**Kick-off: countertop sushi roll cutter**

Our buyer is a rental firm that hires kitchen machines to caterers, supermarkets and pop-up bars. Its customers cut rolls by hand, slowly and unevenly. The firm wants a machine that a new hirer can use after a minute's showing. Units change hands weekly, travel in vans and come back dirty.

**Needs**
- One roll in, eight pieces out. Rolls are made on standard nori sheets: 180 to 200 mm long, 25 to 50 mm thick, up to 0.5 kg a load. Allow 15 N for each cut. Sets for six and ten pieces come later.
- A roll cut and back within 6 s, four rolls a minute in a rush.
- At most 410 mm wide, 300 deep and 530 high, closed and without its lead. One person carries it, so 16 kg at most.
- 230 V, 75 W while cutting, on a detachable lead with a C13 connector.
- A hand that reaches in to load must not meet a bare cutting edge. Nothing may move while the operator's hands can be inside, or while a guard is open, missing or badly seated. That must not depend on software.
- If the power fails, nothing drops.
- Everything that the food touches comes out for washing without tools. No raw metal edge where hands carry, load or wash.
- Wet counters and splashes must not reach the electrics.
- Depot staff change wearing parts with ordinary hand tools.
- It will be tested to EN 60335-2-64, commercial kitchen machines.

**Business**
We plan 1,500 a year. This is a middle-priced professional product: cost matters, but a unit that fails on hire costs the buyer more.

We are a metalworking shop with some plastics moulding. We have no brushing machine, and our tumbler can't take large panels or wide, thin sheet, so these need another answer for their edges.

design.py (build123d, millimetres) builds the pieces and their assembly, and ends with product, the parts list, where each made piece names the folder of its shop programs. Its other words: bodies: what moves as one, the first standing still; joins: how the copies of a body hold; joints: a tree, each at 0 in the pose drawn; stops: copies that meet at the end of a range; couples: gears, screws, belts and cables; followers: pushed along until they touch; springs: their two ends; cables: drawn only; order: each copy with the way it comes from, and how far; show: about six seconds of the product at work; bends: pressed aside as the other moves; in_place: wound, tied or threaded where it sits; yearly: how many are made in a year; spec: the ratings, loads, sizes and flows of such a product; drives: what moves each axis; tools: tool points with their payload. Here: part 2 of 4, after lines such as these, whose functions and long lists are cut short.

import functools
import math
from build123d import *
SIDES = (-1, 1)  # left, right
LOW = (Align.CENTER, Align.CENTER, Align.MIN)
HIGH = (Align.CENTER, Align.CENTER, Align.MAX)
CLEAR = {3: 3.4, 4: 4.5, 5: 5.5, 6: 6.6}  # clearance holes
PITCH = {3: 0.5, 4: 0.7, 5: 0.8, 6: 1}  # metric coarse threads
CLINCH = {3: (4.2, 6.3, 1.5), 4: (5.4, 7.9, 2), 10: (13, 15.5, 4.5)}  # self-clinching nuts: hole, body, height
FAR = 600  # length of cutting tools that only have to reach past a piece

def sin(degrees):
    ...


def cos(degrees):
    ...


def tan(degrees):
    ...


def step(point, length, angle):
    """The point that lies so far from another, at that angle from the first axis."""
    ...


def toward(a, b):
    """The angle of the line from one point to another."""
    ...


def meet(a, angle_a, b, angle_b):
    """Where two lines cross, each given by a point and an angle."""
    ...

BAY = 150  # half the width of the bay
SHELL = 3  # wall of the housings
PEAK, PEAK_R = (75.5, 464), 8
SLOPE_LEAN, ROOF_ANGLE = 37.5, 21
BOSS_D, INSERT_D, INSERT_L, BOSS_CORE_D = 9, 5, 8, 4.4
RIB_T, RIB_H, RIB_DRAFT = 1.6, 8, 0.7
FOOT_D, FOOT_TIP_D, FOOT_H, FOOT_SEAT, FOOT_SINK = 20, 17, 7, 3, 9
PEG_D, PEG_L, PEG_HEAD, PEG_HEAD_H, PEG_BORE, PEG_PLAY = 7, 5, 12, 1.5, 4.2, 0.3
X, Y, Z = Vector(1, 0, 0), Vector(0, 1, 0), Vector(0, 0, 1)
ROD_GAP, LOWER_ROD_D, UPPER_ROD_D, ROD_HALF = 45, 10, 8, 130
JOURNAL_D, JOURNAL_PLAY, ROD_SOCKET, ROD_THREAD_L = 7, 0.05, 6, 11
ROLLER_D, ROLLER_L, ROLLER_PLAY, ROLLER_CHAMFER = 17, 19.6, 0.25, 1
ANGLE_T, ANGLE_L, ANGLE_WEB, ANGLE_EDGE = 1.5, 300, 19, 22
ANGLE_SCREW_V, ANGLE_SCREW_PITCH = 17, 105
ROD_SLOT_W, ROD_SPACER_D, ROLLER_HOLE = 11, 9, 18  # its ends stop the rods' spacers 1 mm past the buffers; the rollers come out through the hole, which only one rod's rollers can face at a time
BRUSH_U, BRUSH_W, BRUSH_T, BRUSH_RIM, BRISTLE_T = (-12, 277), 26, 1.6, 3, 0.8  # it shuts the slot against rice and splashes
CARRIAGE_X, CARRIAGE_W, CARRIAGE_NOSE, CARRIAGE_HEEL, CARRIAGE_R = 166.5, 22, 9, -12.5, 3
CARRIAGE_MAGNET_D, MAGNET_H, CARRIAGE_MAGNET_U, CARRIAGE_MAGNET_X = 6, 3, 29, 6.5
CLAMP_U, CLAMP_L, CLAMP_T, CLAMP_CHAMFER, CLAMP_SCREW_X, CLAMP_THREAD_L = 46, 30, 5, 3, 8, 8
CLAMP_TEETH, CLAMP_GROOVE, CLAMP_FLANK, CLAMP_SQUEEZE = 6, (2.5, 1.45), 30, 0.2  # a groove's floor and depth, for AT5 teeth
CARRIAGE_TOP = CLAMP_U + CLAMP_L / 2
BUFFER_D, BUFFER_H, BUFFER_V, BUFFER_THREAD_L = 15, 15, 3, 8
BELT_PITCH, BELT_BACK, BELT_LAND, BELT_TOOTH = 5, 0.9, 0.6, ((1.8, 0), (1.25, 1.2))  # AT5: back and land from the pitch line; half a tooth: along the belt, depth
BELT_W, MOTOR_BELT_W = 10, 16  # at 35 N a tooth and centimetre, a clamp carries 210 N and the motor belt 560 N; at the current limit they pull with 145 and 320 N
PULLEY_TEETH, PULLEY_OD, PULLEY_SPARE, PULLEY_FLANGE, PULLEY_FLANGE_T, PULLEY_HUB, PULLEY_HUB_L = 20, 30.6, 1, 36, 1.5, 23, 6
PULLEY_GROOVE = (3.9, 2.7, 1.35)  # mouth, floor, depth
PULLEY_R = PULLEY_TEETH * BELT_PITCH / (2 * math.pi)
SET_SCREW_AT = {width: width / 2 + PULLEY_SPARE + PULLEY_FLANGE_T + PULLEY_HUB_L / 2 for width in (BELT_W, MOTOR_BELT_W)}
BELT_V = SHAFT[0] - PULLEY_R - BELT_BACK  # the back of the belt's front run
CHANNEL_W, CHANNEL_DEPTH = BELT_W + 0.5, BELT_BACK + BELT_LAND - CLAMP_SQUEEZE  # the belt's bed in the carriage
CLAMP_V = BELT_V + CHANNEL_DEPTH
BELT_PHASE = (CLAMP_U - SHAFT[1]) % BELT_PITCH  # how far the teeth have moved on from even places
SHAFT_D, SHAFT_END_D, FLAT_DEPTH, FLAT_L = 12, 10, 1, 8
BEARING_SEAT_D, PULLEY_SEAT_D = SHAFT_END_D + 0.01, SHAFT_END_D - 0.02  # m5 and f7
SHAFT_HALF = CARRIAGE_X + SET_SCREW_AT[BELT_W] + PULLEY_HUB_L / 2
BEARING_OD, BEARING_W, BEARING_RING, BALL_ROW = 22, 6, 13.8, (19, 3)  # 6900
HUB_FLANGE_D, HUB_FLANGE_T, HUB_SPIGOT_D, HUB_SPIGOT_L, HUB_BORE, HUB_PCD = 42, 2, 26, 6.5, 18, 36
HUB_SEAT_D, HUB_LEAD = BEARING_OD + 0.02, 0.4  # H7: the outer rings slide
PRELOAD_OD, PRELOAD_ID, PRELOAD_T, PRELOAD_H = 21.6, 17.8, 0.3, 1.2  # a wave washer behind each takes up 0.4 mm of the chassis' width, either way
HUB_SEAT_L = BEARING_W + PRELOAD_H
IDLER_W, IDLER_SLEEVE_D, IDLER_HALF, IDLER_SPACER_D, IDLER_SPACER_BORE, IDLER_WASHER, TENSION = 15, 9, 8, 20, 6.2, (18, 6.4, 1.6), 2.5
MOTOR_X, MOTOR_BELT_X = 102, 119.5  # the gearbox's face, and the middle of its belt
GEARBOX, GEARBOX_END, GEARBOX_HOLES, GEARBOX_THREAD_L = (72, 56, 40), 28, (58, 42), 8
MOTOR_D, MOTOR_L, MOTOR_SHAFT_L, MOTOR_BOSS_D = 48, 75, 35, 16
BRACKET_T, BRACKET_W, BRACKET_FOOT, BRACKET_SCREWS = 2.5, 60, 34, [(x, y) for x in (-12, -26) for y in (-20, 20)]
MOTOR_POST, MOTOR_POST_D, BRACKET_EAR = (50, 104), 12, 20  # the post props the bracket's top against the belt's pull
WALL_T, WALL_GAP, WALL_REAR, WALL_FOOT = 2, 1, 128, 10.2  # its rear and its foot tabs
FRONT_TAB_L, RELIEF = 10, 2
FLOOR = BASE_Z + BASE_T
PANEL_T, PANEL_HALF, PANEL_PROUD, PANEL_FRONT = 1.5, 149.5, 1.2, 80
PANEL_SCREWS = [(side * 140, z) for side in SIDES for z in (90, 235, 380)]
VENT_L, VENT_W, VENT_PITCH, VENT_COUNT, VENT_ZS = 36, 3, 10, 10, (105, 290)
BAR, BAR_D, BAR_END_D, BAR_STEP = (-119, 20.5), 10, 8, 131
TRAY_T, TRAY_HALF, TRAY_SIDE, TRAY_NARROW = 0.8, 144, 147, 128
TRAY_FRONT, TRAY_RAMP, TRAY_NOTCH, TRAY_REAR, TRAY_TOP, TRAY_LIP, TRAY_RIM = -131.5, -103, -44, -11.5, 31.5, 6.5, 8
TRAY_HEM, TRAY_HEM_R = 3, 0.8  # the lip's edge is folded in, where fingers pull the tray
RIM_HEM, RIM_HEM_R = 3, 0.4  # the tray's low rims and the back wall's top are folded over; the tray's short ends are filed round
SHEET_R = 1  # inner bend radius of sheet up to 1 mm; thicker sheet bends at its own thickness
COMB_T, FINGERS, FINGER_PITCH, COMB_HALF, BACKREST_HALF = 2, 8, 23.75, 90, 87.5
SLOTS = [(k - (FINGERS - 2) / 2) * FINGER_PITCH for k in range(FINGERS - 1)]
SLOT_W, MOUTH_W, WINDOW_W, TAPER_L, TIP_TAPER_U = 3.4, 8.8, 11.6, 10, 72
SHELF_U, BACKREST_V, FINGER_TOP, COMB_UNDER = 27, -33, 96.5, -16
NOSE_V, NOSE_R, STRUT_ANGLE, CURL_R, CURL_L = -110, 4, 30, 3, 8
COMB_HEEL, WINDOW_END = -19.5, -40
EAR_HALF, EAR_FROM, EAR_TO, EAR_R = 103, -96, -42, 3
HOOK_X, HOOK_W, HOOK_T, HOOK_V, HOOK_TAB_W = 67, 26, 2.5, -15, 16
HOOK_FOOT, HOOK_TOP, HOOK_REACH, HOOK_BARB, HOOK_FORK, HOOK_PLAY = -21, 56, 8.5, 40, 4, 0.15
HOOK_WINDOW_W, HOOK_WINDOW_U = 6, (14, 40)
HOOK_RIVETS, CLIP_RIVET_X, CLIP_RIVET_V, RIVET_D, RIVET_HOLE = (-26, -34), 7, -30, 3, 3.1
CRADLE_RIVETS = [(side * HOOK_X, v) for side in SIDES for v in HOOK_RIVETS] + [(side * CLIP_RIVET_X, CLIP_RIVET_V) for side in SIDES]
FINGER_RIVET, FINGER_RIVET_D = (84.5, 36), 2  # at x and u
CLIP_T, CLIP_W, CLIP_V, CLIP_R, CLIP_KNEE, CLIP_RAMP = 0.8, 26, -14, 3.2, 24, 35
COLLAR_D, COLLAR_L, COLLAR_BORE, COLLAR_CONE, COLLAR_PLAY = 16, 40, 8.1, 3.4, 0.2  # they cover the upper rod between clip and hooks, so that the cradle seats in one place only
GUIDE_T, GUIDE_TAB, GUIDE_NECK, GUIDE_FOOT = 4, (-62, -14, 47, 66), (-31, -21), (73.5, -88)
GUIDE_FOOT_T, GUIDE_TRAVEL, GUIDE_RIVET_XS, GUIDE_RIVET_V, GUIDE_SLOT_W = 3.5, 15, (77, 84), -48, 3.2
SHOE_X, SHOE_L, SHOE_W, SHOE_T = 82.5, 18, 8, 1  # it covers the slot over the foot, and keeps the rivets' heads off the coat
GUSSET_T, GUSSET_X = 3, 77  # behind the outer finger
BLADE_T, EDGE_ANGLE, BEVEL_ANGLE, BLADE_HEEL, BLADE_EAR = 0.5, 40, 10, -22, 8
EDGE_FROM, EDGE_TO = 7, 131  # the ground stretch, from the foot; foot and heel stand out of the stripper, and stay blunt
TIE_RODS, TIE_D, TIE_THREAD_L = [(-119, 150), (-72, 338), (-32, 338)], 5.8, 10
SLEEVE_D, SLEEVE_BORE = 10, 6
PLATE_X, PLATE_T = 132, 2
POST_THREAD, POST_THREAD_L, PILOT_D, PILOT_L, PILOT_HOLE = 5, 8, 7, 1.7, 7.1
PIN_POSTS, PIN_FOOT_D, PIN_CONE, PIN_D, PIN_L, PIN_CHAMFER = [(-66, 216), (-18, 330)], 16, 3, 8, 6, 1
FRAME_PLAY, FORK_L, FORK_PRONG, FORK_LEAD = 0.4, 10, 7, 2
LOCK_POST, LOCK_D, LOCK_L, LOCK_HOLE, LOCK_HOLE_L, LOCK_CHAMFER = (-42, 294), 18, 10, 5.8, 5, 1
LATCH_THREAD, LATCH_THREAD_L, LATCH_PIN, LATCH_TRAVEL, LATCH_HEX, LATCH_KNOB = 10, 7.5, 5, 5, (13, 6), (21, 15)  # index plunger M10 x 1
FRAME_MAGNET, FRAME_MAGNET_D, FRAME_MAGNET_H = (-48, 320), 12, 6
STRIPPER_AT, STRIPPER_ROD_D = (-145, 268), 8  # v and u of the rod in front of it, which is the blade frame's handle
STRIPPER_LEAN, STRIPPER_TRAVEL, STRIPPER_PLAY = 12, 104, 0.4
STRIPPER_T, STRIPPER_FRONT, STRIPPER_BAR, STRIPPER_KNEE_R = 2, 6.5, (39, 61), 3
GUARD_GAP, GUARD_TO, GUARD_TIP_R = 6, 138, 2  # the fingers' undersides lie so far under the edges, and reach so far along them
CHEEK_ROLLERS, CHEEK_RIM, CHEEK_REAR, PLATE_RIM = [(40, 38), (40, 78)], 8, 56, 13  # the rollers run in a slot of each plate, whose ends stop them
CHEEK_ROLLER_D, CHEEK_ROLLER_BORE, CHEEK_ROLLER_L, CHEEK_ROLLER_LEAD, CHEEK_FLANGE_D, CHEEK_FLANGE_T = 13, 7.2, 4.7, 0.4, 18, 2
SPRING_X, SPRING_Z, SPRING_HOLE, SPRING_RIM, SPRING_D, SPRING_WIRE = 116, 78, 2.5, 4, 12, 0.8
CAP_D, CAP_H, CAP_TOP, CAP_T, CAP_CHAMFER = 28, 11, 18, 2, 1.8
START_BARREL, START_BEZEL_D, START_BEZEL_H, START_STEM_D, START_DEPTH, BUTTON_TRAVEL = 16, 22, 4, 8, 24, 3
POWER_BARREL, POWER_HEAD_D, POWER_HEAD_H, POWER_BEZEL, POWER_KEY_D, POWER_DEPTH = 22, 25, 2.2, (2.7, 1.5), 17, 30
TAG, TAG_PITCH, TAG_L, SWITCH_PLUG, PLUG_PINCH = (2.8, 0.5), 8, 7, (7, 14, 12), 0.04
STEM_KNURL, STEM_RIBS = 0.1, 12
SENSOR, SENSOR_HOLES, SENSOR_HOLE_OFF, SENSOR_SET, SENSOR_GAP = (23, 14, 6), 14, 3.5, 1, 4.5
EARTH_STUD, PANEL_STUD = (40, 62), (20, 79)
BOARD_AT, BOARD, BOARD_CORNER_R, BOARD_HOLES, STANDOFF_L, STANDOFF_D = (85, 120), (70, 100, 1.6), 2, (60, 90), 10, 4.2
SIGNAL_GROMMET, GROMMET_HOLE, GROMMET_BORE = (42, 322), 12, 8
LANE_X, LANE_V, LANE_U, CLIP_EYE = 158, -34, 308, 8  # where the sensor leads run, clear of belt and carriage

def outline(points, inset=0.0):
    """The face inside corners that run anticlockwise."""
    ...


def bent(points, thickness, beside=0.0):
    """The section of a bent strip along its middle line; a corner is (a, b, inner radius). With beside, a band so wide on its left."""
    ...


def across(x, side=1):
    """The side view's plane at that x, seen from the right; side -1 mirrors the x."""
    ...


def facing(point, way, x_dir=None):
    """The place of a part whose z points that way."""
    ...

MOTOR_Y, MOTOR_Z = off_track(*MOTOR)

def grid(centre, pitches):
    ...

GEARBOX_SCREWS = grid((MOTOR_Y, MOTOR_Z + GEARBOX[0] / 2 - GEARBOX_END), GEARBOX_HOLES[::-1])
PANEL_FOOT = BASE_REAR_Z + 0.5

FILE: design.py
PANEL_CORNER, PANEL_END = (meet((PEAK[0] - WALL_REAR, PEAK[1] + PANEL_PROUD), -ROOF_ANGLE, (y, 0), 90) for y in (PANEL_T / 2, PANEL_FRONT - WALL_REAR))


def make_rear_panel():
    """Inner face at y = 0."""
    with BuildPart() as sheet:
        with BuildSketch(Plane.YZ):
            add(bent([(PANEL_T / 2, PANEL_FOOT), (*PANEL_CORNER, PANEL_T), PANEL_END], PANEL_T))
        extrude(amount=PANEL_HALF, both=True)
        with BuildSketch(Plane.XZ):
            with Locations(*PANEL_SCREWS):
                Circle(CLEAR[4] / 2)
            with Locations(PANEL_STUD):
                Circle(4 / 2)
            with Locations(*((0, z) for z in VENT_ZS)), GridLocations(VENT_PITCH, 0, VENT_COUNT, 1):
                SlotOverall(VENT_L, VENT_W, rotation=90)
        extrude(amount=-PANEL_T, mode=Mode.SUBTRACT)
    return sheet.part


def make_guide_angle():
    """Its flange lies on x = 0; y runs from the middle of the track, z along it."""
    web, middle = (ROLLER_D + ANGLE_T) / 2 + ROLLER_PLAY, ANGLE_T / 2
    with BuildPart() as sheet:
        with BuildSketch():
            add(bent([(ANGLE_WEB, web), (middle, web, ANGLE_T), (middle, ANGLE_EDGE)], ANGLE_T))
        extrude(amount=ANGLE_L / 2, both=True)
        with BuildSketch(Plane.YZ):
            with Locations((ANGLE_SCREW_V, 0)), GridLocations(0, ANGLE_SCREW_PITCH, 1, 3):
                Circle(CLEAR[3] / 2)
        extrude(amount=ANGLE_T, mode=Mode.SUBTRACT)
    return sheet.part


def make_crumb_tray():
    """Underside at z = 0."""
    middle, top = TRAY_T / 2, TRAY_TOP - FLOOR - TRAY_T / 2
    fold, low = TRAY_FRONT + TRAY_T + 2 * TRAY_HEM_R, top + TRAY_T - TRAY_LIP
    rim, hem = TRAY_RIM - middle, TRAY_T + 2 * RIM_HEM_R
    with BuildPart() as sheet:
        with BuildSketch(Plane.YZ):
            add(bent([(fold, low - middle + TRAY_HEM), (fold, low, TRAY_HEM_R), (TRAY_FRONT, low, TRAY_HEM_R), (TRAY_FRONT, top, SHEET_R), (TRAY_RAMP - top + middle, top, SHEET_R),
                      (TRAY_RAMP, middle, SHEET_R), (TRAY_REAR, middle, SHEET_R), (TRAY_REAR, rim, RIM_HEM_R), (TRAY_REAR - hem, rim, RIM_HEM_R), (TRAY_REAR - hem, rim - RIM_HEM)], TRAY_T))
        extrude(amount=TRAY_HALF, both=True)
        with Locations(*((side * (TRAY_NARROW + TRAY_HALF / 2), TRAY_NOTCH, 0) for side in SIDES)):  # room for the guide angles
            Box(TRAY_HALF, FAR, FAR, align=(Align.CENTER, Align.MIN, Align.CENTER), mode=Mode.SUBTRACT)
        with BuildSketch(Plane.XZ.offset(-TRAY_NOTCH)):
            for side in SIDES:
                add(bent([(side * TRAY_HALF, middle), (side * (TRAY_SIDE - middle), middle, SHEET_R), (side * (TRAY_SIDE - middle), rim, RIM_HEM_R),
                          (side * (TRAY_SIDE - middle - hem), rim, RIM_HEM_R), (side * (TRAY_SIDE - middle - hem), rim - RIM_HEM)], TRAY_T))
        extrude(amount=TRAY_NOTCH - TRAY_RAMP - RELIEF)
    return sheet.part


def stepped_rod(d, half, end_d, end, thread_l=0, lead=0.4):
    """A rod along z, turned down at both ends, and tapped M4 there if thread_l is given."""
    with BuildPart() as rod:
        with BuildSketch(Plane.XZ):
            shoulder = [(d / 2, half - 0.2), (d / 2 - 0.2, half)] if d - end_d > 1.5 else [(d / 2, half)]
            stepped = [*shoulder, (end_d / 2, half)] if end_d < d else []
            half_outline = [*stepped, (end_d / 2, end - lead), (end_d / 2 - lead, end), (0, end)]
            Polygon(*[(r, -z) for r, z in half_outline[::-1]], *half_outline, align=None)
        revolve(axis=Axis.Z)
        if thread_l:
            with Locations(facing((0, 0, end), Z), facing((0, 0, -end), -Z)):
                tapped_hole(4, thread_l)
    return rod.part


def tapped_hole(d, length):
    """A blind thread at the builder's locations, with the drilled hole under it."""
    Cylinder(d / 2, length, align=HIGH, mode=Mode.SUBTRACT)
    Cylinder((d - PITCH[d]) / 2, length + 3 * PITCH[d], align=HIGH, mode=Mode.SUBTRACT)


def make_front_bar():
    return stepped_rod(BAR_D, BAR_STEP, BAR_END_D, BAY, ROD_THREAD_L)


def make_peg():
    """A flanged bush that stands on the wall at z = 0, under an M4 screw."""
    with BuildPart() as bush:
        Cylinder(PEG_D / 2, PEG_L, align=LOW)
        with Locations((0, 0, PEG_L)):
            Cylinder(PEG_HEAD / 2, PEG_HEAD_H, align=LOW)
        Hole(PEG_BORE / 2)
    return bush.part


# ======================================================================== Lift and drive
ROD_END = CARRIAGE_X - CARRIAGE_W / 2 + ROD_SOCKET


def make_lower_rod():
    return stepped_rod(LOWER_ROD_D, ROD_HALF, JOURNAL_D - JOURNAL_PLAY, ROD_END, ROD_THREAD_L)


def make_upper_rod():
    return stepped_rod(UPPER_ROD_D, ROD_HALF, JOURNAL_D - JOURNAL_PLAY, ROD_END, ROD_THREAD_L)


def sleeve(d, bore, length, edge=0.0):
    with BuildPart() as ring:
        Cylinder(d / 2, length, align=LOW)
        if edge:
            chamfer(ring.edges().filter_by(GeomType.CIRCLE), edge)
        Hole(bore / 2)
    return ring.part


def make_roller():
    return sleeve(ROLLER_D, JOURNAL_D, ROLLER_L, ROLLER_CHAMFER)


def make_rod_spacer():
    """It fills the rod's end between roller and carriage, and keeps the roller out of the wall's hole."""
    return sleeve(ROD_SPACER_D, JOURNAL_D, CARRIAGE_X - CARRIAGE_W / 2 - BAY)


def make_collar():
    with BuildPart() as collar:
        add(sleeve(COLLAR_D, COLLAR_BORE, COLLAR_L, COLLAR_CONE))
        with Locations((0, 0, COLLAR_L / 2)):
            Cylinder(4 / 2, COLLAR_D, rotation=(0, 90, 0), align=LOW, mode=Mode.SUBTRACT)
    return collar.part


CARRIAGE_OUTLINE = [(-CARRIAGE_NOSE, CARRIAGE_HEEL, CARRIAGE_R), (CARRIAGE_NOSE, CARRIAGE_HEEL, CARRIAGE_R), (CLAMP_V, CARRIAGE_TOP - CLAMP_L, CARRIAGE_R),
                    (CLAMP_V, CARRIAGE_TOP, 1), (-CARRIAGE_NOSE, CARRIAGE_TOP, CARRIAGE_R)]


def carriage(side):
    """Drawn in (v, u). The rods enter its inner face, and their screws bear on the plain outer one; the left one holds the magnet."""
    with BuildPart() as block:
        with BuildSketch():
            add(outline(CARRIAGE_OUTLINE))
        extrude(amount=CARRIAGE_W / 2, both=True)
        with Locations((BELT_V, 0, 0)):
            Box(2 * CHANNEL_DEPTH, FAR, CHANNEL_W, align=(Align.MIN, Align.CENTER, Align.CENTER), mode=Mode.SUBTRACT)
        with Locations(*(facing((0, u, -side * CARRIAGE_W / 2), Z * -side) for u in (0, ROD_GAP))):
            CounterBoreHole(CLEAR[4] / 2, JOURNAL_D / 2, ROD_SOCKET)
        with Locations(*(facing((CLAMP_V, CLAMP_U, way * CLAMP_SCREW_X), X) for way in SIDES)):
            tapped_hole(3, CLAMP_THREAD_L)
        if side < 0:
            with Locations(facing((-CARRIAGE_NOSE, CARRIAGE_MAGNET_U, CARRIAGE_MAGNET_X), -X)):
                Cylinder(CARRIAGE_MAGNET_D / 2 + 0.05, MAGNET_H, align=HIGH, mode=Mode.SUBTRACT)
    return block.part


def make_left_carriage():
    return carriage(-1)


def make_right_carriage():
    return carriage(1)


CLAMP_GROOVES = [(k - (CLAMP_TEETH - 1) / 2) * BELT_PITCH for k in range(CLAMP_TEETH)]


def make_belt_clamp():
    """Its toothed face is on z = 0 and looks up; the belt runs along y. The chamfers keep it clear of the pulleys."""
    floor, depth = CLAMP_GROOVE
    with BuildPart() as plate:
        Box(CARRIAGE_W, CLAMP_L, CLAMP_T, align=HIGH)
        chamfer(plate.edges().filter_by(Axis.X).group_by(Axis.Z)[0], CLAMP_CHAMFER)
        with BuildSketch(Plane.YZ):
            with Locations(*((y, 0) for y in CLAMP_GROOVES)):
                flank = [(floor / 2, -depth), (floor / 2 + depth * tan(CLAMP_FLANK), 0)]
                Polygon(*flank, *[(-y, z) for y, z in flank[::-1]], align=None)
        extrude(amount=CARRIAGE_W, both=True, mode=Mode.SUBTRACT)
        with GridLocations(2 * CLAMP_SCREW_X, 0, 2, 1):
            Hole(CLEAR[3] / 2)
    return plate.part


SHAFT_SHOULDER = BAY + WALL_T - HUB_SPIGOT_L
SHAFT_FLATS = [(-CARRIAGE_X - SET_SCREW_AT[BELT_W], PULLEY_SEAT_D), (MOTOR_BELT_X + SET_SCREW_AT[MOTOR_BELT_W], SHAFT_D), (CARRIAGE_X + SET_SCREW_AT[BELT_W], PULLEY_SEAT_D)]


def make_cross_shaft():
    with BuildPart() as shaft:
        add(stepped_rod(SHAFT_D, SHAFT_SHOULDER, PULLEY_SEAT_D, SHAFT_HALF, lead=0.5))
        Cylinder(BEARING_SEAT_D / 2, 2 * (SHAFT_SHOULDER + BEARING_W))  # seats of the 6900 bearings
        for z, d in SHAFT_FLATS:  # they lie in one line, which puts the lift pulleys' teeth in step and the rods level
            with Locations((d / 2 - FLAT_DEPTH, 0, z)):
                Box(d, d, FLAT_L, align=(Align.MIN, Align.CENTER, Align.CENTER), mode=Mode.SUBTRACT)
    return shaft.part


def make_bearing_housing():
    """The flange's seat is on z = 0, the spigot below it."""
    seat, lead = HUB_SEAT_L - HUB_SPIGOT_L, HUB_LEAD
    with BuildPart() as hub:
        with BuildSketch(Plane.XZ):
            Polygon((HUB_SEAT_D / 2 + lead, -HUB_SPIGOT_L), (HUB_SPIGOT_D / 2 - lead, -HUB_SPIGOT_L), (HUB_SPIGOT_D / 2, lead - HUB_SPIGOT_L), (HUB_SPIGOT_D / 2, 0),
                    (HUB_FLANGE_D / 2, 0), (HUB_FLANGE_D / 2, HUB_FLANGE_T), (HUB_BORE / 2, HUB_FLANGE_T), (HUB_BORE / 2, seat), (HUB_SEAT_D / 2, seat),
                    (HUB_SEAT_D / 2, lead - HUB_SPIGOT_L), align=None)
        revolve(axis=Axis.Z)
        with PolarLocations(HUB_PCD / 2, 3):
            Hole(CLEAR[3] / 2)
    return hub.part


IDLER_SPACER_L = CARRIAGE_X - IDLER_HALF - BAY - WALL_T


def make_idler_spacer():
    return sleeve(IDLER_SPACER_D, IDLER_SPACER_BORE, IDLER_SPACER_L)


MOTOR_POST_HALF = (BAY - MOTOR_X - BRACKET_T) / 2


def make_motor_post():
    return stepped_rod(MOTOR_POST_D, MOTOR_POST_HALF, MOTOR_POST_D, MOTOR_POST_HALF, ROD_THREAD_L)


def make_motor_bracket():
    """The gearbox's face is on x = 0, the foot's underside on z = 0."""
    middle, top, post = BRACKET_T / 2, MOTOR_Z - FLOOR + GEARBOX[0] - GEARBOX_END, (MOTOR_POST[0] - MOTOR_Y, MOTOR_POST[1] - FLOOR)
    with BuildPart() as sheet:
        with BuildSketch(Plane.XZ):
            add(bent([(-BRACKET_FOOT, middle), (middle, middle, BRACKET_T), (middle, top)], BRACKET_T))
        extrude(amount=BRACKET_W / 2, both=True)
        with BuildSketch(Plane.YZ):  # ear for the post
            with Locations((post[0] - BRACKET_EAR / 2, top)):
                RectangleRounded(2 * BRACKET_EAR, BRACKET_EAR, EAR_R, align=(Align.MIN, Align.MAX))
        extrude(amount=BRACKET_T)
        with BuildSketch(Plane.YZ):
            with Locations(post):
                SlotCenterToCenter(2 * TENSION, CLEAR[4])
            with Locations((0, MOTOR_Z - FLOOR)):
                Circle(MOTOR_BOSS_D / 2 + 0.1)
            with Locations(*((y - MOTOR_Y, z - FLOOR) for y, z in GEARBOX_SCREWS)):
                Circle(CLEAR[5] / 2)
        extrude(amount=BRACKET_T, mode=Mode.SUBTRACT)
        with Locations(*BRACKET_SCREWS):
            Hole(CLINCH[4][0] / 2)
    return sheet.part


# ======================================================================== Cradle; its pieces lie in the track's coordinates
def make_cradle_comb():
    half = COMB_T / 2
    shelf, under, rest, top = SHELF_U - half, COMB_UNDER + half, BACKREST_V + half, FINGER_TOP - half
    nose, curl = NOSE_R + half, CURL_R + half
    tip = (NOSE_V + half + nose - nose / tan(STRUT_ANGLE / 2), shelf)  # where shelf and struts would meet
    knee = meet(tip, -STRUT_ANGLE, (0, under), 0)
    strut = math.dist(tip, knee) - nose / tan(STRUT_ANGLE / 2)
    bare = NOSE_V + COMB_T + NOSE_R  # where the nose's bend begins
    with BuildPart() as sheet:
        with BuildSketch(Plane.YZ):
            add(bent([(COMB_HEEL, under), (*knee, COMB_T), (*tip, NOSE_R), (rest, shelf, COMB_T), (rest, top, CURL_R), (rest + 2 * curl, top, CURL_R),
                      (rest + 2 * curl, top - curl - CURL_L)], COMB_T))
        extrude(amount=COMB_HALF, both=True)
        with Locations(*((side * (BACKREST_HALF + COMB_HALF / 2), EAR_TO, SHELF_U - 2 * COMB_T) for side in SIDES)):  # the back is narrower
            Box(COMB_HALF, FAR, FAR, align=(Align.CENTER, Align.MIN, Align.MIN), mode=Mode.SUBTRACT)
        with BuildSketch(Plane.XY.offset(SHELF_U)):  # ears
            with Locations((0, (EAR_FROM + EAR_TO) / 2)):
                RectangleRounded(2 * EAR_HALF, EAR_TO - EAR_FROM, EAR_R)
        extrude(amount=-COMB_T)
        with BuildSketch(Plane.XY.offset(SHELF_U - 2 * COMB_T - 2 * NOSE_R)):  # the knives' slots, wider toward the nose
            with Locations(*((x, 0) for x in SLOTS)):
                edge = [(MOUTH_W / 2, 2 * NOSE_V), (MOUTH_W / 2, bare + 2), (SLOT_W / 2, bare + 2 + TAPER_L), (SLOT_W / 2, 0)]
                Polygon(*edge, *[(-x, v) for x, v in edge[::-1]], align=None)
        extrude(amount=FINGER_TOP, mode=Mode.SUBTRACT)
        with BuildSketch(Plane.XZ):  # and toward the fingers' tips
            with Locations(*((x, 0) for x in SLOTS)):
                edge = [(SLOT_W / 2, TIP_TAPER_U), (MOUTH_W / 2, top - curl), (MOUTH_W / 2, 2 * FINGER_TOP)]
                Polygon(*edge, *[(-x, u) for x, u in edge[::-1]], align=None)
            with Locations(*((side * FINGER_RIVET[0], FINGER_RIVET[1]) for side in SIDES)):
                Circle(FINGER_RIVET_D / 2 + 0.05)
        extrude(amount=-2 * BACKREST_V, mode=Mode.SUBTRACT)
        with Locations(*((x, rest + curl, TIP_TAPER_U) for x in SLOTS)):  # the curled tips are no wider than their bends
            Box(MOUTH_W, FINGER_TOP, FINGER_TOP, align=(Align.CENTER, Align.MIN, Align.MIN), mode=Mode.SUBTRACT)
        with BuildSketch(Plane(origin=(0, *knee), x_dir=X, z_dir=(0, -sin(STRUT_ANGLE), -cos(STRUT_ANGLE)))):  # windows between the struts
            with Locations(*((x, 0) for x in SLOTS)):
                edge = [(WINDOW_W / 2, -2), (WINDOW_W / 2, strut - 4 - TAPER_L), (MOUTH_W / 2, strut - 4), (MOUTH_W / 2, strut)]
                Polygon(*edge, *[(-x, s) for x, s in edge[::-1]], align=None)
        extrude(amount=2 * COMB_T, both=True, mode=Mode.SUBTRACT)
        with BuildSketch(Plane.XY.offset(COMB_UNDER)):
            with Locations(*((x, WINDOW_END) for x in SLOTS)):
                RectangleRounded(WINDOW_W, 2 * (WINDOW_END - knee[0]), 2, align=(Align.CENTER, Align.MAX))
            for side in SIDES:  # the heel is only as wide as the hooks stand
                Polygon(*[(side * x, v) for x, v in ((COMB_HALF, WINDOW_END - 6), (COMB_HALF, COMB_HEEL), (HOOK_X + HOOK_W / 2, COMB_HEEL), (HOOK_X + HOOK_W / 2, WINDOW_END + 6))][::side], align=None)
            with Locations(*CRADLE_RIVETS):
                Circle(RIVET_HOLE / 2)
        extrude(amount=2 * COMB_T, mode=Mode.SUBTRACT)
        with BuildSketch(Plane.XY.offset(SHELF_U)):  # the end guides' slots
            with Locations(*((side * (sum(GUIDE_RIVET_XS) + GUIDE_TRAVEL) / 2, GUIDE_RIVET_V) for side in SIDES)):
                SlotCenterToCenter(GUIDE_RIVET_XS[1] - GUIDE_RIVET_XS[0] + GUIDE_TRAVEL + 3 - GUIDE_SLOT_W, GUIDE_SLOT_W)
        extrude(amount=-COMB_T, mode=Mode.SUBTRACT)
    return sheet.part

def make_cradle_hook():
    middle, rod, top = HOOK_T / 2, UPPER_ROD_D / 2 + HOOK_PLAY, ROD_GAP + UPPER_ROD_D / 2
    web, back, tab = HOOK_V + middle, -LOWER_ROD_D / 2 - HOOK_PLAY, COMB_UNDER - middle
    with BuildPart() as sheet:
        with BuildSketch(Plane.XY.offset(HOOK_FOOT)):
            edge = HOOK_W / 2 - middle
            add(bent([(-edge, HOOK_REACH), (-edge, web, HOOK_T), (edge, web, HOOK_T), (edge, HOOK_REACH)], HOOK_T))
        extrude(amount=HOOK_TOP - HOOK_FOOT)
        with BuildSketch(Plane.YZ):  # the flanges hang on the upper rod
            Rectangle(FAR, FAR)
            fork = [(back, 0.5 - back, -back), (-back, 0.5 - back, -back), (-back, -HOOK_FORK, 1.5), (HOOK_REACH, -HOOK_FORK, 1.5), (HOOK_REACH, HOOK_TOP - ROD_GAP, 5), (back, HOOK_TOP - ROD_GAP, 3)]
            hook = [(-rod, HOOK_BARB), (-rod, top, rod), (rod, top, rod), (rod, HOOK_BARB, 1.5), (HOOK_REACH, HOOK_BARB, 1.5), (HOOK_REACH, HOOK_TOP, 5)]
            add(outline([(2 * HOOK_V, HOOK_FOOT), (back - 2, HOOK_FOOT), (back, HOOK_FOOT + 3), *fork, (back, HOOK_BARB - 8), *hook, (2 * HOOK_V, HOOK_TOP)]), mode=Mode.SUBTRACT)
        extrude(amount=HOOK_W, both=True, mode=Mode.SUBTRACT)
        with Locations((0, HOOK_V, COMB_UNDER + HOOK_T)):  # reliefs between the tab and the flanges' tips
            Box(HOOK_W, 2 * HOOK_T, FAR, align=(Align.CENTER, Align.MIN, Align.MAX), mode=Mode.SUBTRACT)
        with BuildSketch(Plane.YZ):
            add(bent([(web, COMB_UNDER + HOOK_T), (web, tab, HOOK_T), (HOOK_RIVETS[1] - 5, tab)], HOOK_T))
        extrude(amount=HOOK_TAB_W / 2, both=True)
        with Locations(*((0, v, 0) for v in HOOK_RIVETS)):
            Hole(RIVET_HOLE / 2)
        with BuildSketch(Plane.XZ):
            with Locations((0, sum(HOOK_WINDOW_U) / 2)):
                RectangleRounded(HOOK_WINDOW_W, HOOK_WINDOW_U[1] - HOOK_WINDOW_U[0], 1.5)
        extrude(amount=-HOOK_V, mode=Mode.SUBTRACT)
    return sheet.part


def make_cradle_clip():
    """A leaf whose knuckle snaps under the upper rod."""
    under = COMB_UNDER - CLIP_T / 2
    touch, ramp = step((0, ROD_GAP), (UPPER_ROD_D + CLIP_T) / 2, 180 + CLIP_RAMP), 90 + CLIP_RAMP
    with BuildPart() as leaf:
        with BuildSketch(Plane.YZ):
            add(bent([(CLIP_RIVET_V - 6, under), (CLIP_V, under, CLIP_R), (CLIP_V, CLIP_KNEE, CLIP_R), (*step(touch, -2.4, ramp), CLIP_R), step(touch, 8, ramp)], CLIP_T))
        extrude(amount=CLIP_W / 2, both=True)
        with Locations(*((side * CLIP_RIVET_X, CLIP_RIVET_V, 0) for side in SIDES)):
            Hole(RIVET_HOLE / 2)
    return leaf.part


GUIDE_X, GUIDE_UNDER = BACKREST_HALF + 0.2 + GUIDE_T, SHELF_U - COMB_T - GUIDE_FOOT_T


def guide_gusset():
    """It ties the neck to the foot."""
    top = GUIDE_TAB[2]
    with BuildPart() as gusset:
        with BuildSketch(Plane.YZ):
            with Locations((GUIDE_NECK[1] - 2, GUIDE_UNDER + 1)):
                Rectangle(GUSSET_T, top - GUIDE_UNDER, align=(Align.MAX, Align.MIN))
        extrude(amount=GUSSET_X - GUIDE_X, taper=RIB_DRAFT)
        with BuildSketch(Plane.XZ):
            Polygon((0, GUIDE_UNDER), (0, top), (1 - GUIDE_T, top), (GUSSET_X - GUIDE_X, GUIDE_UNDER + 2), (GUSSET_X - GUIDE_X, GUIDE_UNDER), align=None)
        extrude(amount=FAR, both=True, mode=Mode.INTERSECT)
    return gusset.part


@functools.cache
def guide_body():
    """The right end guide's tab and neck, from its outer face at x = 0."""
    front, rear, low, high = GUIDE_TAB
    with BuildPart() as body:
        with BuildSketch(Plane.YZ):
            add(outline([(GUIDE_FOOT[1], GUIDE_UNDER, 1), (GUIDE_NECK[1], GUIDE_UNDER, 1), (GUIDE_NECK[1], low), (rear, low, 2), (rear, high, 2), (front + 3, high, 3), (front, low, 3),
                         (GUIDE_NECK[0], low, 1), (GUIDE_NECK[0], SHELF_U - COMB_T), (GUIDE_FOOT[1], SHELF_U - COMB_T, 1)]))
        extrude(amount=-GUIDE_T, taper=RIB_DRAFT)
        with BuildSketch(Plane.XZ):  # lead-in for the roll's end
            Polygon((-GUIDE_T, high - 8), (-GUIDE_T / 2, high), (-GUIDE_T, high), align=None)
        extrude(amount=FAR, both=True, mode=Mode.SUBTRACT)
        with BuildSketch(Plane.YZ):  # the foot, which slides under the shelf
            with Locations((GUIDE_FOOT[1], GUIDE_UNDER)):
                RectangleRounded(GUIDE_NECK[1] - GUIDE_FOOT[1], GUIDE_FOOT_T, 1, align=Align.MIN)
        extrude(amount=GUIDE_FOOT[0] - GUIDE_X, taper=RIB_DRAFT)
        add(guide_gusset())
    return body.part


def end_guide(side):
    with BuildPart() as guide:
        add(guide_body())
        with Locations(*((x - GUIDE_X, GUIDE_RIVET_V, GUIDE_UNDER) for x in GUIDE_RIVET_XS)):
            Cylinder(GUIDE_SLOT_W / 2, 3 * GUIDE_FOOT_T, mode=Mode.SUBTRACT)
        if side < 0:
            mirror(about=Plane.YZ, mode=Mode.REPLACE)
    return guide.part


def make_left_end_guide():
    return end_guide(-1)


def make_right_end_guide():
    return end_guide(1)


def make_guide_shoe():
    """It lies on the shelf at z = 0; x runs outward."""
    with BuildPart() as shoe:
        with BuildSketch():
            RectangleRounded(SHOE_L, SHOE_W, 2)
            with Locations(*((x - SHOE_X, 0) for x in GUIDE_RIVET_XS)):
                Circle(GUIDE_SLOT_W / 2, mode=Mode.SUBTRACT)
        extrude(amount=SHOE_T)
    return shoe.part


# ======================================================================== Blade frame; its flat pieces are drawn in (v, u)
EDGE_FOOT = step(TIE_RODS[0], BLADE_EAR, -EDGE_ANGLE)
EDGE_HEEL = meet(EDGE_FOOT, 90 - EDGE_ANGLE, (BLADE_HEEL, 0), 90)
SPINE_ANGLE = toward(*TIE_RODS[:2])
SPINE = step(TIE_RODS[0], BLADE_EAR, SPINE_ANGLE + 90)
BLADE_TOP = TIE_RODS[1][1] + BLADE_EAR
BLADE_TIP, BLADE_SHOULDER = meet(EDGE_FOOT, 90 - EDGE_ANGLE, SPINE, SPINE_ANGLE), meet(SPINE, SPINE_ANGLE, (0, BLADE_TOP), 0)


def blade_blank():
    with BuildPart() as blank:
        with BuildSketch():
            add(outline([(*BLADE_TIP, BLADE_EAR), EDGE_HEEL, (BLADE_HEEL, BLADE_TOP, BLADE_EAR), (*BLADE_SHOULDER, BLADE_EAR)]))
            with Locations(*TIE_RODS):
                Circle(SLEEVE_BORE / 2, mode=Mode.SUBTRACT)
        extrude(amount=BLADE_T / 2, both=True)
    return blank.part


def make_blade():
    with BuildPart() as blade:
        add(blade_blank())
        with BuildSketch(Plane(origin=(*EDGE_FOOT, 0), x_dir=(cos(EDGE_ANGLE), -sin(EDGE_ANGLE), 0), z_dir=(sin(EDGE_ANGLE), cos(EDGE_ANGLE), 0)).offset(EDGE_FROM)):
            run = BLADE_T / tan(BEVEL_ANGLE)  # the edge is ground from both sides
            Polygon((-0.1, 0), (-0.1 - run, -BLADE_T), (1, -BLADE_T), (1, BLADE_T), (-0.1 - run, BLADE_T), align=None)
        extrude(amount=EDGE_TO - EDGE_FROM, mode=Mode.SUBTRACT)
    return blade.part


def on_stripper(y, z, lift=0):
    """A point of the stripper in (v, u), when it is lifted so far."""
    return step(step(TIE_RODS[0], y, STRIPPER_LEAN), z + lift, STRIPPER_LEAN + 90)


def make_frame_plate():
    """Its lower fork rests on a pin, and its upper one keeps it from tipping."""
    (v0, u0), (v1, u1) = PIN_POSTS
    half, ear = (PIN_D + FRAME_PLAY) / 2, BLADE_EAR
    low, high = on_stripper(*CHEEK_ROLLERS[0]), on_stripper(*CHEEK_ROLLERS[1], STRIPPER_TRAVEL)
    below, above = toward(TIE_RODS[0], STRIPPER_AT), toward(STRIPPER_AT, high)
    front, roof = step(STRIPPER_AT, ear, below + 90), step(STRIPPER_AT, ear, above + 90)

    def fork(v, u, end):
        return [(v - half, end, half), (v + half, end, half), (v + half, u - FORK_L + 2 * FORK_LEAD), (v + half + FORK_LEAD, u - FORK_L, 1), (v + half + FORK_PRONG, u - FORK_L, 2)]

    with BuildPart() as plate:
        with BuildSketch():
            add(outline([(*meet(front, below, EDGE_FOOT, 90 - EDGE_ANGLE), ear), (*meet(EDGE_FOOT, 90 - EDGE_ANGLE, (v0 - half - FORK_LEAD, 0), 90), 3), (v0 - half, u0 - half - FORK_LEAD),
                         *fork(v0, u0, u0 + PIN_D / 2), (v1 - half, LOCK_POST[1] - LOCK_D / 2, 20), *fork(v1, u1, u1 + half + FRAME_PLAY), (v1 + half + FORK_PRONG, BLADE_TOP, ear),
                         (high[0] - PLATE_RIM, high[1] + PLATE_RIM, 1.5 * PLATE_RIM), (*meet(front, below, roof, above), ear)]))
            with Locations((Vector(low) + Vector(high)) / 2):  # the stripper's rollers run here
                SlotOverall(math.dist(low, high) + CHEEK_ROLLER_D, CHEEK_ROLLER_D + PEG_PLAY, rotation=STRIPPER_LEAN + 90, mode=Mode.SUBTRACT)
            for spots, d in (([*TIE_RODS, STRIPPER_AT, FRAME_MAGNET], CLEAR[4]), ([LOCK_POST], CLINCH[LATCH_THREAD][0])):
                with Locations(*spots):
                    Circle(d / 2, mode=Mode.SUBTRACT)
        extrude(amount=PLATE_T / 2, both=True)
    return plate.part


TIE_HALF, SPACER_L, END_SPACER_L = PLATE_X - 0.5, FINGER_PITCH - BLADE_T, PLATE_X - SLOTS[-1] - BLADE_T / 2
PIN_SHOULDER = BAY - PLATE_X - PLATE_T - FRAME_PLAY


def make_tie_rod():
    return stepped_rod(TIE_D, TIE_HALF, TIE_D, TIE_HALF, TIE_THREAD_L, lead=0.3)


def make_blade_spacer():
    return sleeve(SLEEVE_D, SLEEVE_BORE, SPACER_L)


def make_end_spacer():
    return sleeve(SLEEVE_D, SLEEVE_BORE, END_SPACER_L)


def make_pin_post():
    """It stands on the wall at z = 0; its cone leads the frame's plate in."""
    with BuildPart() as post:
        Cylinder(PIN_FOOT_D / 2, PIN_SHOULDER, align=LOW)
        chamfer(post.edges().sort_by(Axis.Z)[-1], PIN_CONE)
        Cylinder(PIN_D / 2, PIN_SHOULDER + PIN_L, align=LOW)
        chamfer(post.edges().sort_by(Axis.Z)[-1], PIN_CHAMFER)
        Cylinder(PILOT_D / 2, PILOT_L, align=HIGH)
        with Locations(facing((0, 0, -PILOT_L), -Z)):
            tapped_hole(POST_THREAD, POST_THREAD_L)
    return post.part


def make_lock_post():
    """It stands on the wall at z = 0, and takes the latch's pin."""
    with BuildPart() as post:
        Cylinder(LOCK_D / 2, LOCK_L, align=LOW)
        chamfer(post.edges().sort_by(Axis.Z)[-1], LOCK_CHAMFER)
        Cylinder(PILOT_D / 2, PILOT_L, align=HIGH)
        with Locations((0, 0, LOCK_L)):
            CounterBoreHole(POST_THREAD / 2, LOCK_HOLE / 2, LOCK_HOLE_L)
    return post.part


def make_stripper_rod():
    return stepped_rod(STRIPPER_ROD_D, PLATE_X, STRIPPER_ROD_D, PLATE_X, TIE_THREAD_L)


CHEEK_X = PLATE_X - CHEEK_FLANGE_T - STRIPPER_PLAY  # the cheeks' outer faces


def make_stripper():
    """A bar in front of the knives, with a cheek at each end; its fingers run down behind the lower tie rod, and back up under the edges."""
    half, bend, (low, high) = STRIPPER_T / 2, 2 * STRIPPER_T, STRIPPER_BAR
    middle, root, slope = STRIPPER_FRONT + half, STRIPPER_FRONT + bend, 90 - EDGE_ANGLE - STRIPPER_LEAN
    foot = step((0, 0), BLADE_EAR + GUARD_GAP - half, slope - 90)
    (y, z0), (_, z1) = CHEEK_ROLLERS
    tab_from, top = SPRING_Z - SPRING_RIM, z1 + CHEEK_RIM
    with BuildPart() as sheet:
        with BuildSketch(Plane.YZ):
            add(bent([(middle, high), (*meet(foot, slope, (middle, 0), 90), STRIPPER_KNEE_R), step(foot, GUARD_TO, slope)], STRIPPER_T))
        extrude(amount=BACKREST_HALF - 1.2, both=True)  # the end guides pass beside it
        with BuildSketch(Plane.XZ.offset(-STRIPPER_FRONT)):  # the knives' slots
            with Locations(*((x, low - FAR / 2) for x in SLOTS)):
                SlotOverall(FAR, SLOT_W, rotation=90)
        extrude(amount=-root, mode=Mode.SUBTRACT)
        with Locations(*((x, root, 0) for x in SLOTS)):
            Box(SLOT_W, FAR, FAR, align=(Align.CENTER, Align.MIN, Align.CENTER), mode=Mode.SUBTRACT)
        fillet(sheet.edges().filter_by(Axis((0, 0, 0), (0, -sin(slope), cos(slope)))).group_by(Axis.Y)[-1], GUARD_TIP_R)
        with BuildSketch(Plane.XY.offset(low)):  # the bar
            add(bent([(half - CHEEK_X, root + half), (half - CHEEK_X, middle, STRIPPER_T), (CHEEK_X - half, middle, STRIPPER_T), (CHEEK_X - half, root + half)], STRIPPER_T))
        extrude(amount=high - low)
        for side in SIDES:
            with BuildSketch(across(CHEEK_X - half, side)):  # the cheek
                add(outline([(root + half, low), (root + CHEEK_RIM, low, STRIPPER_T), (y - CHEEK_RIM, z0 - CHEEK_RIM, CHEEK_RIM), (y + CHEEK_RIM, z0 - CHEEK_RIM, CHEEK_RIM),
                             (y + CHEEK_RIM, tab_from, STRIPPER_T), (CHEEK_REAR - bend, tab_from), (CHEEK_REAR - bend, top), (y - CHEEK_RIM, top, CHEEK_RIM),
                             (root + CHEEK_RIM, high, STRIPPER_T), (root + half, high)]))
                with Locations(*CHEEK_ROLLERS):
                    Circle(CLINCH[4][0] / 2, mode=Mode.SUBTRACT)
            extrude(amount=half, both=True)
            with BuildSketch(Plane.XY.offset(tab_from)):  # the tab for the spring
                add(bent([(side * (CHEEK_X - half), CHEEK_REAR - bend), (side * (CHEEK_X - half), CHEEK_REAR - half, STRIPPER_T), (side * (SPRING_X - SPRING_RIM), CHEEK_REAR - half)], STRIPPER_T))
            extrude(amount=top - tab_from)
            with Locations(facing((side * SPRING_X, CHEEK_REAR - half, SPRING_Z), Y)):
                Cylinder(SPRING_HOLE / 2, bend, mode=Mode.SUBTRACT)
    return sheet.part


def make_stripper_roller():
    """It turns on a peg; its flange lies between cheek and frame plate, and keeps the fingers off the knives."""
    with BuildPart() as roller:
        Cylinder(CHEEK_ROLLER_D / 2, CHEEK_ROLLER_L, align=LOW)
        chamfer(roller.edges().sort_by(Axis.Z)[-1], CHEEK_ROLLER_LEAD)
        Cylinder(CHEEK_FLANGE_D / 2, CHEEK_FLANGE_T, align=LOW)
        Hole(CHEEK_ROLLER_BORE / 2)
    return roller.part


SPRING_EYE = on_stripper(CHEEK_REAR - STRIPPER_T / 2, SPRING_Z)
SPRING_ANGLE = toward(TIE_RODS[0], SPRING_EYE)
SPRING_ENDS = step(TIE_RODS[0], SLEEVE_D / 2, SPRING_ANGLE), step(SPRING_EYE, -SPRING_RIM - STRIPPER_T / 2, SPRING_ANGLE)  # it is hooked round an end spacer, and into a tab
SPRING_L = math.dist(*SPRING_ENDS)


def make_stripper_spring():
    return sleeve(SPRING_D, SPRING_D - 2 * SPRING_WIRE, SPRING_L)


def make_controller_board():
    with BuildPart() as board:
        with BuildSketch():
            RectangleRounded(*BOARD[:2], BOARD_CORNER_R)
            with GridLocations(*BOARD_HOLES, 2, 2):
                Circle(3.2 / 2, mode=Mode.SUBTRACT)
        extrude(amount=BOARD[2])
    return board.part


# ======================================================================== Bought parts
BUTTON_HEADS = {3: (5.7, 1.65, 2), 4: (7.6, 2.2, 2.5), 5: (9.5, 2.75, 3), 6: (10.5, 3.3, 4)}  # ISO 7380: diameter, height, key
NUTS = {3: (5.5, 2.4, 4), 4: (7, 3.2, 5), 6: (10, 5.2, 7)}  # across flats, height, height with a nylon ring


def key_socket(top, key, depth):
    """Cuts a hexagon socket into the part that is being built."""
    with BuildSketch(Plane.XY.offset(top)) as socket:
        RegularPolygon(key / 2, 6, major_radius=False)
    extrude(socket.sketch, amount=-depth, mode=Mode.SUBTRACT)


@functools.cache
def make_screw(d, length):
    head, high, key = BUTTON_HEADS[d]
    with BuildPart() as screw:
        with BuildSketch(Plane.XZ):
            with BuildLine():
                Polyline((0.21 * head, high), (0, high), (0, -length), (0.39 * d, -length), (d / 2, 0.12 * d - length), (d / 2, 0), (head / 2, 0), (head / 2, 0.15 * high))
                RadiusArc((head / 2, 0.15 * high), (0.21 * head, high), -0.55 * head)
            make_face()
        revolve(axis=Axis.Z)
        key_socket(high, key, 0.6 * high)
    return screw.part


def make_countersunk_screw(length=8):
    with BuildPart() as screw:
        Cone(3 / 2, 6.7 / 2, 1.86, align=HIGH)
        Cylinder(3 / 2, length, align=HIGH)
        key_socket(0, 2, 1.2)
    return screw.part


def make_set_screw(d=4, length=6):
    with BuildPart() as screw:
        Cylinder(d / 2, length, align=HIGH)
        chamfer(screw.edges().sort_by(Axis.Z)[0], 0.12 * d)
        key_socket(0, d / 2, 2.3)
    return screw.part


def make_nut(d, locking=False):
    flats, high, over_ring = NUTS[d]
    with BuildPart() as nut:
        with BuildSketch():
            RegularPolygon(flats / 2, 6, major_radius=False)
        extrude(amount=high)
        if locking:
            Cylinder(0.47 * flats, over_ring, align=LOW)
        Hole(d / 2)
    return nut.part


def make_clinch_nut(d):
    hole, body, high = CLINCH[d]
    with BuildPart() as nut:
        Cylinder(body / 2, high, align=LOW)
        Cylinder(hole / 2, 0.9, align=HIGH)
        Hole(d / 2)
    return nut.part


def make_rivet(grip, d=RIVET_D):
    head, high = 0.87 * d, 0.6 * d
    with BuildPart() as rivet:
        with BuildSketch(Plane.XZ):
            with BuildLine():
                Polyline((head, 0), (d / 2, 0), (d / 2, -grip), (head, -grip))
                RadiusArc((head, -grip), (0, -grip - high), 0.94 * d)
                Line((0, -grip - high), (0, high))
                RadiusArc((0, high), (head, 0), 0.94 * d)
            make_face()
        revolve(axis=Axis.Z)
    return rivet.part


def make_shoulder_rivet(grip):
    """Its shoulder sets the length, so that the wave washer keeps its spring."""
    with BuildPart() as rivet:
        Cylinder(RIVET_D / 2, grip, align=HIGH)
        with Locations((0, 0, 0.4), (0, 0, -grip - 0.4)):
            Cylinder(RIVET_D, 0.8)
        chamfer(rivet.edges().sort_by(Axis.Z)[-1], 0.4)
    return rivet.part


def disc(d, high):
    with BuildPart() as body:
        Cylinder(d / 2, high, align=LOW)
    return body.part


def make_insert():
    with BuildPart() as insert:
        Cylinder(INSERT_D / 2, INSERT_L, align=HIGH)
        Hole(4 / 2)
    return insert.part


def make_latch():
    """The index plunger's body; its hexagon bears on z = 0."""
    with BuildPart() as body:
        Cylinder(LATCH_THREAD / 2, LATCH_THREAD_L, align=HIGH)
        chamfer(body.edges().sort_by(Axis.Z)[0], 0.6)
        with BuildSketch():
            RegularPolygon(LATCH_HEX[0] / 2, 6, major_radius=False)
        extrude(amount=LATCH_HEX[1])
        Hole(LATCH_PIN / 2 + 0.03)
    return body.part


def make_latch_pin():
    low, tip, r, top = LATCH_HEX[1] + 0.3, -LATCH_THREAD_L - LATCH_TRAVEL, LATCH_KNOB[0] / 2, LATCH_HEX[1] + LATCH_KNOB[1]
    with BuildPart() as pin:
        with BuildSketch(Plane.XZ):
            add(outline([(0, tip), (LATCH_PIN / 2 - 0.4, tip), (LATCH_PIN / 2, tip + 0.4), (LATCH_PIN / 2, low), (0.6 * r, low), (0.6 * r, top - 9, 4), (r, top - 5, 2), (r, top, 3), (0, top)]))
        revolve(axis=Axis.Z)
    return pin.part


def make_preload_washer():
    def waved(d):
        wave = (PRELOAD_H - PRELOAD_T) / 2
        return Edge.make_spline([(*step((0, 0), d / 2, angle), wave + wave * cos(3 * angle)) for angle in range(0, 360, 10)], periodic=True)

    with BuildPart() as washer:
        extrude(Face.make_surface_from_curves(waved(PRELOAD_ID), waved(PRELOAD_OD)), amount=PRELOAD_T, dir=Z)
    return washer.part


def make_slot_brush():
    """Two rows of bristles meet over the slot, and part round the rods; x runs up the track."""
    middle, length = sum(BRUSH_U) / 2, BRUSH_U[1] - BRUSH_U[0]
    with BuildPart() as brush:
        with Locations((middle, 0, 0)):
            Box(length, BRUSH_W, BRUSH_T, align=LOW)
            Box(length - 2 * BRUSH_RIM, 0.2, FAR, mode=Mode.SUBTRACT)
            Box(length - 2 * BRUSH_RIM, BRUSH_W - 2 * BRUSH_RIM, BRUSH_T - BRISTLE_T, align=LOW, mode=Mode.SUBTRACT)
        with Locations((0, 0), (ROD_GAP, 0)):
            Hole(ROD_SPACER_D / 2 + 0.1)
    return brush.part


def make_foot():
    with BuildPart() as foot:
        Cone(FOOT_TIP_D / 2, FOOT_D / 2, FOOT_H, align=LOW)
        fillet(foot.edges().sort_by(Axis.Z)[0], 1.5)
        Cylinder(FOOT_SINK / 2, FOOT_H - FOOT_SEAT, align=LOW, mode=Mode.SUBTRACT)
        Hole(4.3 / 2)
    return foot.part


def make_buffer():
    with BuildPart() as buffer:
        Cylinder(BUFFER_D / 2, BUFFER_H, align=LOW)
        Cylinder(4 / 2, BUFFER_THREAD_L, align=LOW, mode=Mode.SUBTRACT)
    return buffer.part


def make_grommet():
    with BuildPart() as grommet:
        with Locations((0, 0, -1), (0, 0, WALL_T + 1)):
            Cylinder(GROMMET_HOLE / 2 + 1, 2)
        fillet(grommet.edges().filter_by(GeomType.CIRCLE), 0.8)
        Cylinder(GROMMET_HOLE / 2, WALL_T, align=LOW)
        Hole(GROMMET_BORE / 2)
    return grommet.part


def make_cable_clip():
    """The leads run along y."""
    with BuildPart() as clip:
        Box(14, 10, 1.5, align=LOW)
        with BuildSketch(Plane.XZ):
            with Locations((0, LANE_X - BAY - WALL_T)):
                Circle(CLIP_EYE / 2 + 1.2)
                Circle(CLIP_EYE / 2, mode=Mode.SUBTRACT)
        extrude(amount=3, both=True)
    return clip.part


def make_bearing_outer():
    with BuildPart() as ring:
        add(sleeve(BEARING_OD, BEARING_RING + 0.1, BEARING_W))
        with Locations((0, 0, BEARING_W / 2)):
            Cylinder(BALL_ROW[0] / 2 + 0.05, BALL_ROW[1] + 0.05, mode=Mode.SUBTRACT)
    return ring.part


def make_bearing_inner():
    with BuildPart() as ring:
        Cylinder(BEARING_RING / 2, BEARING_W, align=LOW)
        with Locations((0, 0, BEARING_W / 2)):
            Cylinder(BALL_ROW[0] / 2, BALL_ROW[1])
        Hole(SHAFT_END_D / 2)
    return ring.part


def toothed_wheel(bore, face):
    """The middle of its teeth is on z = 0, and a groove lies on +x."""
    mouth, floor, depth = PULLEY_GROOVE
    with BuildPart() as wheel:
        with BuildSketch():
            Circle(PULLEY_OD / 2)
            with PolarLocations(PULLEY_OD / 2, PULLEY_TEETH):
                Polygon((0.1, -mouth / 2), (0.1, mouth / 2), (-depth, floor / 2), (-depth, -floor / 2), align=None, mode=Mode.SUBTRACT)
        extrude(amount=face / 2, both=True)
        Hole(bore / 2)
    return wheel.part


def make_pulley(bore, width):
    """For a belt of that width; the set screws' holes lie on +x and +y."""
    face = width + 2 * PULLEY_SPARE
    with BuildPart() as wheel:
        add(toothed_wheel(bore, face))
        with Locations(*((0, 0, side * (face + PULLEY_FLANGE_T) / 2) for side in SIDES)):
            Cylinder(PULLEY_FLANGE / 2, PULLEY_FLANGE_T)
        with Locations((0, 0, SET_SCREW_AT[width])):
            Cylinder(PULLEY_HUB / 2, PULLEY_HUB_L)
            for turn in ((0, 90, 0), (-90, 0, 0)):
                Cylinder(4 / 2, PULLEY_HUB, rotation=turn, align=LOW, mode=Mode.SUBTRACT)
        Hole(bore / 2)
    return wheel.part


def make_idler_wheel():
    """It has no flanges, so that the endless belt slides on; the driving pulley and the carriage guide the belt."""
    return toothed_wheel(IDLER_SLEEVE_D + 0.1, IDLER_W)


def make_idler_sleeve():
    with BuildPart() as rings:
        Cylinder(IDLER_SLEEVE_D / 2, 2 * IDLER_HALF)
        with Locations(*((0, 0, side * (IDLER_HALF - 0.2)) for side in SIDES)):
            Cylinder(IDLER_SLEEVE_D / 2 + 1.5, 0.4)
        Hole(6.1 / 2)
    return rings.part


def make_belt(length, width):
    """Round two equal pulleys, at the origin and on +x."""
    centres = (length - PULLEY_TEETH * BELT_PITCH) / 2

    def along(s, depth):
        half, rest = divmod(s, length / 2)
        x, y = (rest, PULLEY_R - depth) if rest < centres else step((centres, 0), PULLEY_R - depth, 90 - math.degrees((rest - centres) / PULLEY_R))
        return (centres - x, -y) if half % 2 else (x, y)

    tooth = [(-s, depth) for s, depth in BELT_TOOTH] + list(BELT_TOOTH[::-1])
    with BuildPart() as belt:
        with BuildSketch():
            with Locations((centres / 2, 0)):
                SlotCenterToCenter(centres, 2 * (PULLEY_R + BELT_BACK))
            add(Face(Wire.make_polygon([along((k + 0.5) * BELT_PITCH + BELT_PHASE + s, BELT_LAND + depth) for k in range(length // BELT_PITCH) for s, depth in tooth][::-1])), mode=Mode.SUBTRACT)
        extrude(amount=width / 2, both=True)
    return belt.part


def make_gearmotor():
    """Its face is on z = 0, the output points to +z, and the motor to +x."""
    long, wide, high = GEARBOX
    with BuildPart() as case:
        with BuildSketch():
            with Locations((long / 2 - GEARBOX_END, 0)):
                RectangleRounded(long, wide, 5)
        extrude(amount=-high)
        Cylinder(MOTOR_BOSS_D / 2, BRACKET_T, align=LOW)
        with Locations(facing((long - GEARBOX_END, 0, -high / 2 - 4), X)):
            Cylinder(MOTOR_D / 2, MOTOR_L, align=LOW)
            Cylinder(MOTOR_D / 5, MOTOR_L + 3, align=LOW)
        with Locations(*((long - GEARBOX_END + MOTOR_L, side * MOTOR_D / 3, -high / 2 - 4) for side in SIDES)):
            Box(2 * TAG_L, 0.8, 4.8)
        with Locations((0, 0, 4 - high)):
            Cylinder(SHAFT_END_D / 2 + 0.05, 2 * high, align=LOW, mode=Mode.SUBTRACT)
        with Locations((0, 0, -high / 2)):
            Cylinder(2 * SHAFT_END_D + 0.1, 12.2, mode=Mode.SUBTRACT)
        with Locations(*grid((long / 2 - GEARBOX_END, 0), GEARBOX_HOLES)):
            Cylinder(5 / 2, GEARBOX_THREAD_L, align=HIGH, mode=Mode.SUBTRACT)
    return case.part


def make_gearmotor_output():
    with BuildPart() as shaft:
        with Locations((0, 0, MOTOR_SHAFT_L)):
            Cylinder(SHAFT_END_D / 2, MOTOR_SHAFT_L + GEARBOX[2] - 5, align=HIGH)
        chamfer(shaft.edges().filter_by(GeomType.CIRCLE), 0.5)
        with Locations((0, 0, -GEARBOX[2] / 2)):
            Cylinder(2 * SHAFT_END_D, 12)
        with Locations((SHAFT_END_D / 2 - FLAT_DEPTH, 0, MOTOR_SHAFT_L)):
            Box(SHAFT_END_D, SHAFT_END_D, 2 * FLAT_L, align=(Align.MIN, Align.CENTER, Align.MAX), mode=Mode.SUBTRACT)
    return shaft.part


def switch_tags(z, way, pinch=0.0):
    """Adds or cuts a switch's two tags; they stand square to each other, which keys the plug."""
    for side in SIDES:
        with Locations((0, side * TAG_PITCH / 2, z)):
            Box(*(TAG[0], TAG[1] - pinch)[::side], TAG_L, align=HIGH, mode=way)


def switch_case(barrel, head_d, head_h, bezel, depth, key_d, key_from):
    """A panel switch: its head sits on z = 0, and two tags stand behind it. bezel: width and height of the head's slope."""
    with BuildPart() as case:
        with BuildSketch(Plane.XZ):
            Polygon((0, 0), (head_d / 2, 0), (head_d / 2, head_h - bezel[1]), (head_d / 2 - bezel[0], head_h), (0, head_h), align=None)
        revolve(axis=Axis.Z)
        Cylinder(barrel / 2, depth / 2, align=HIGH)
        Cylinder(barrel / 2 - 1, depth, align=HIGH)
        switch_tags(-depth, Mode.ADD)
        with Locations((0, 0, key_from - BUTTON_TRAVEL)):
            Cylinder(key_d / 2 + 0.05, depth, align=LOW, mode=Mode.SUBTRACT)
    return case.part


def make_switch_plug():
    with BuildPart() as plug:
        with BuildSketch():
            SlotOverall(SWITCH_PLUG[1], SWITCH_PLUG[0], rotation=90)
        extrude(amount=-SWITCH_PLUG[2])
        switch_tags(0, Mode.SUBTRACT, PLUG_PINCH)
    return plug.part


def switch_nut(barrel, flats):
    with BuildPart() as nut:
        with BuildSketch(Plane.XY.offset(-SHELL)):
            RegularPolygon(flats / 2, 6, major_radius=False)
            Circle(barrel / 2, mode=Mode.SUBTRACT)
        extrude(amount=-3)
    return nut.part


def make_start_switch():
    return switch_case(START_BARREL, START_BEZEL_D, START_BEZEL_H, (0.8, 0.8), START_DEPTH, START_STEM_D, -6)


def make_start_stem():
    with BuildPart() as stem:
        with Locations((0, 0, -6)):
            Cylinder(START_STEM_D / 2, 6 + CAP_TOP - CAP_T, align=LOW)
        chamfer(stem.edges().sort_by(Axis.Z)[-1], 0.4)
        with Locations((0, 0, CAP_TOP - CAP_T - 1)), PolarLocations(START_STEM_D / 2 - 0.2, STEM_RIBS):  # knurl for the cap
            Cylinder(0.2 + STEM_KNURL, 3, align=HIGH)
    return stem.part


def make_power_switch():
    return switch_case(POWER_BARREL, POWER_HEAD_D, POWER_HEAD_H, POWER_BEZEL, POWER_DEPTH, POWER_KEY_D, -4)


def make_power_key():
    with BuildPart() as key:
        with Locations((0, 0, -4)):
            Cylinder(POWER_KEY_D / 2, 4 + POWER_HEAD_H + 0.3, align=LOW)
        fillet(key.edges().sort_by(Axis.Z)[-1], 0.4)
    return key.part


def make_sensor():
    with BuildPart() as sensor:
        with BuildSketch():
            RectangleRounded(*SENSOR[:2], 1)
            with Locations((0, -SENSOR_HOLE_OFF)), GridLocations(SENSOR_HOLES, 0, 2, 1):
                SlotCenterToCenter(2 * SENSOR_SET, 3.2, mode=Mode.SUBTRACT)
        extrude(amount=SENSOR[2])
    return sensor.part
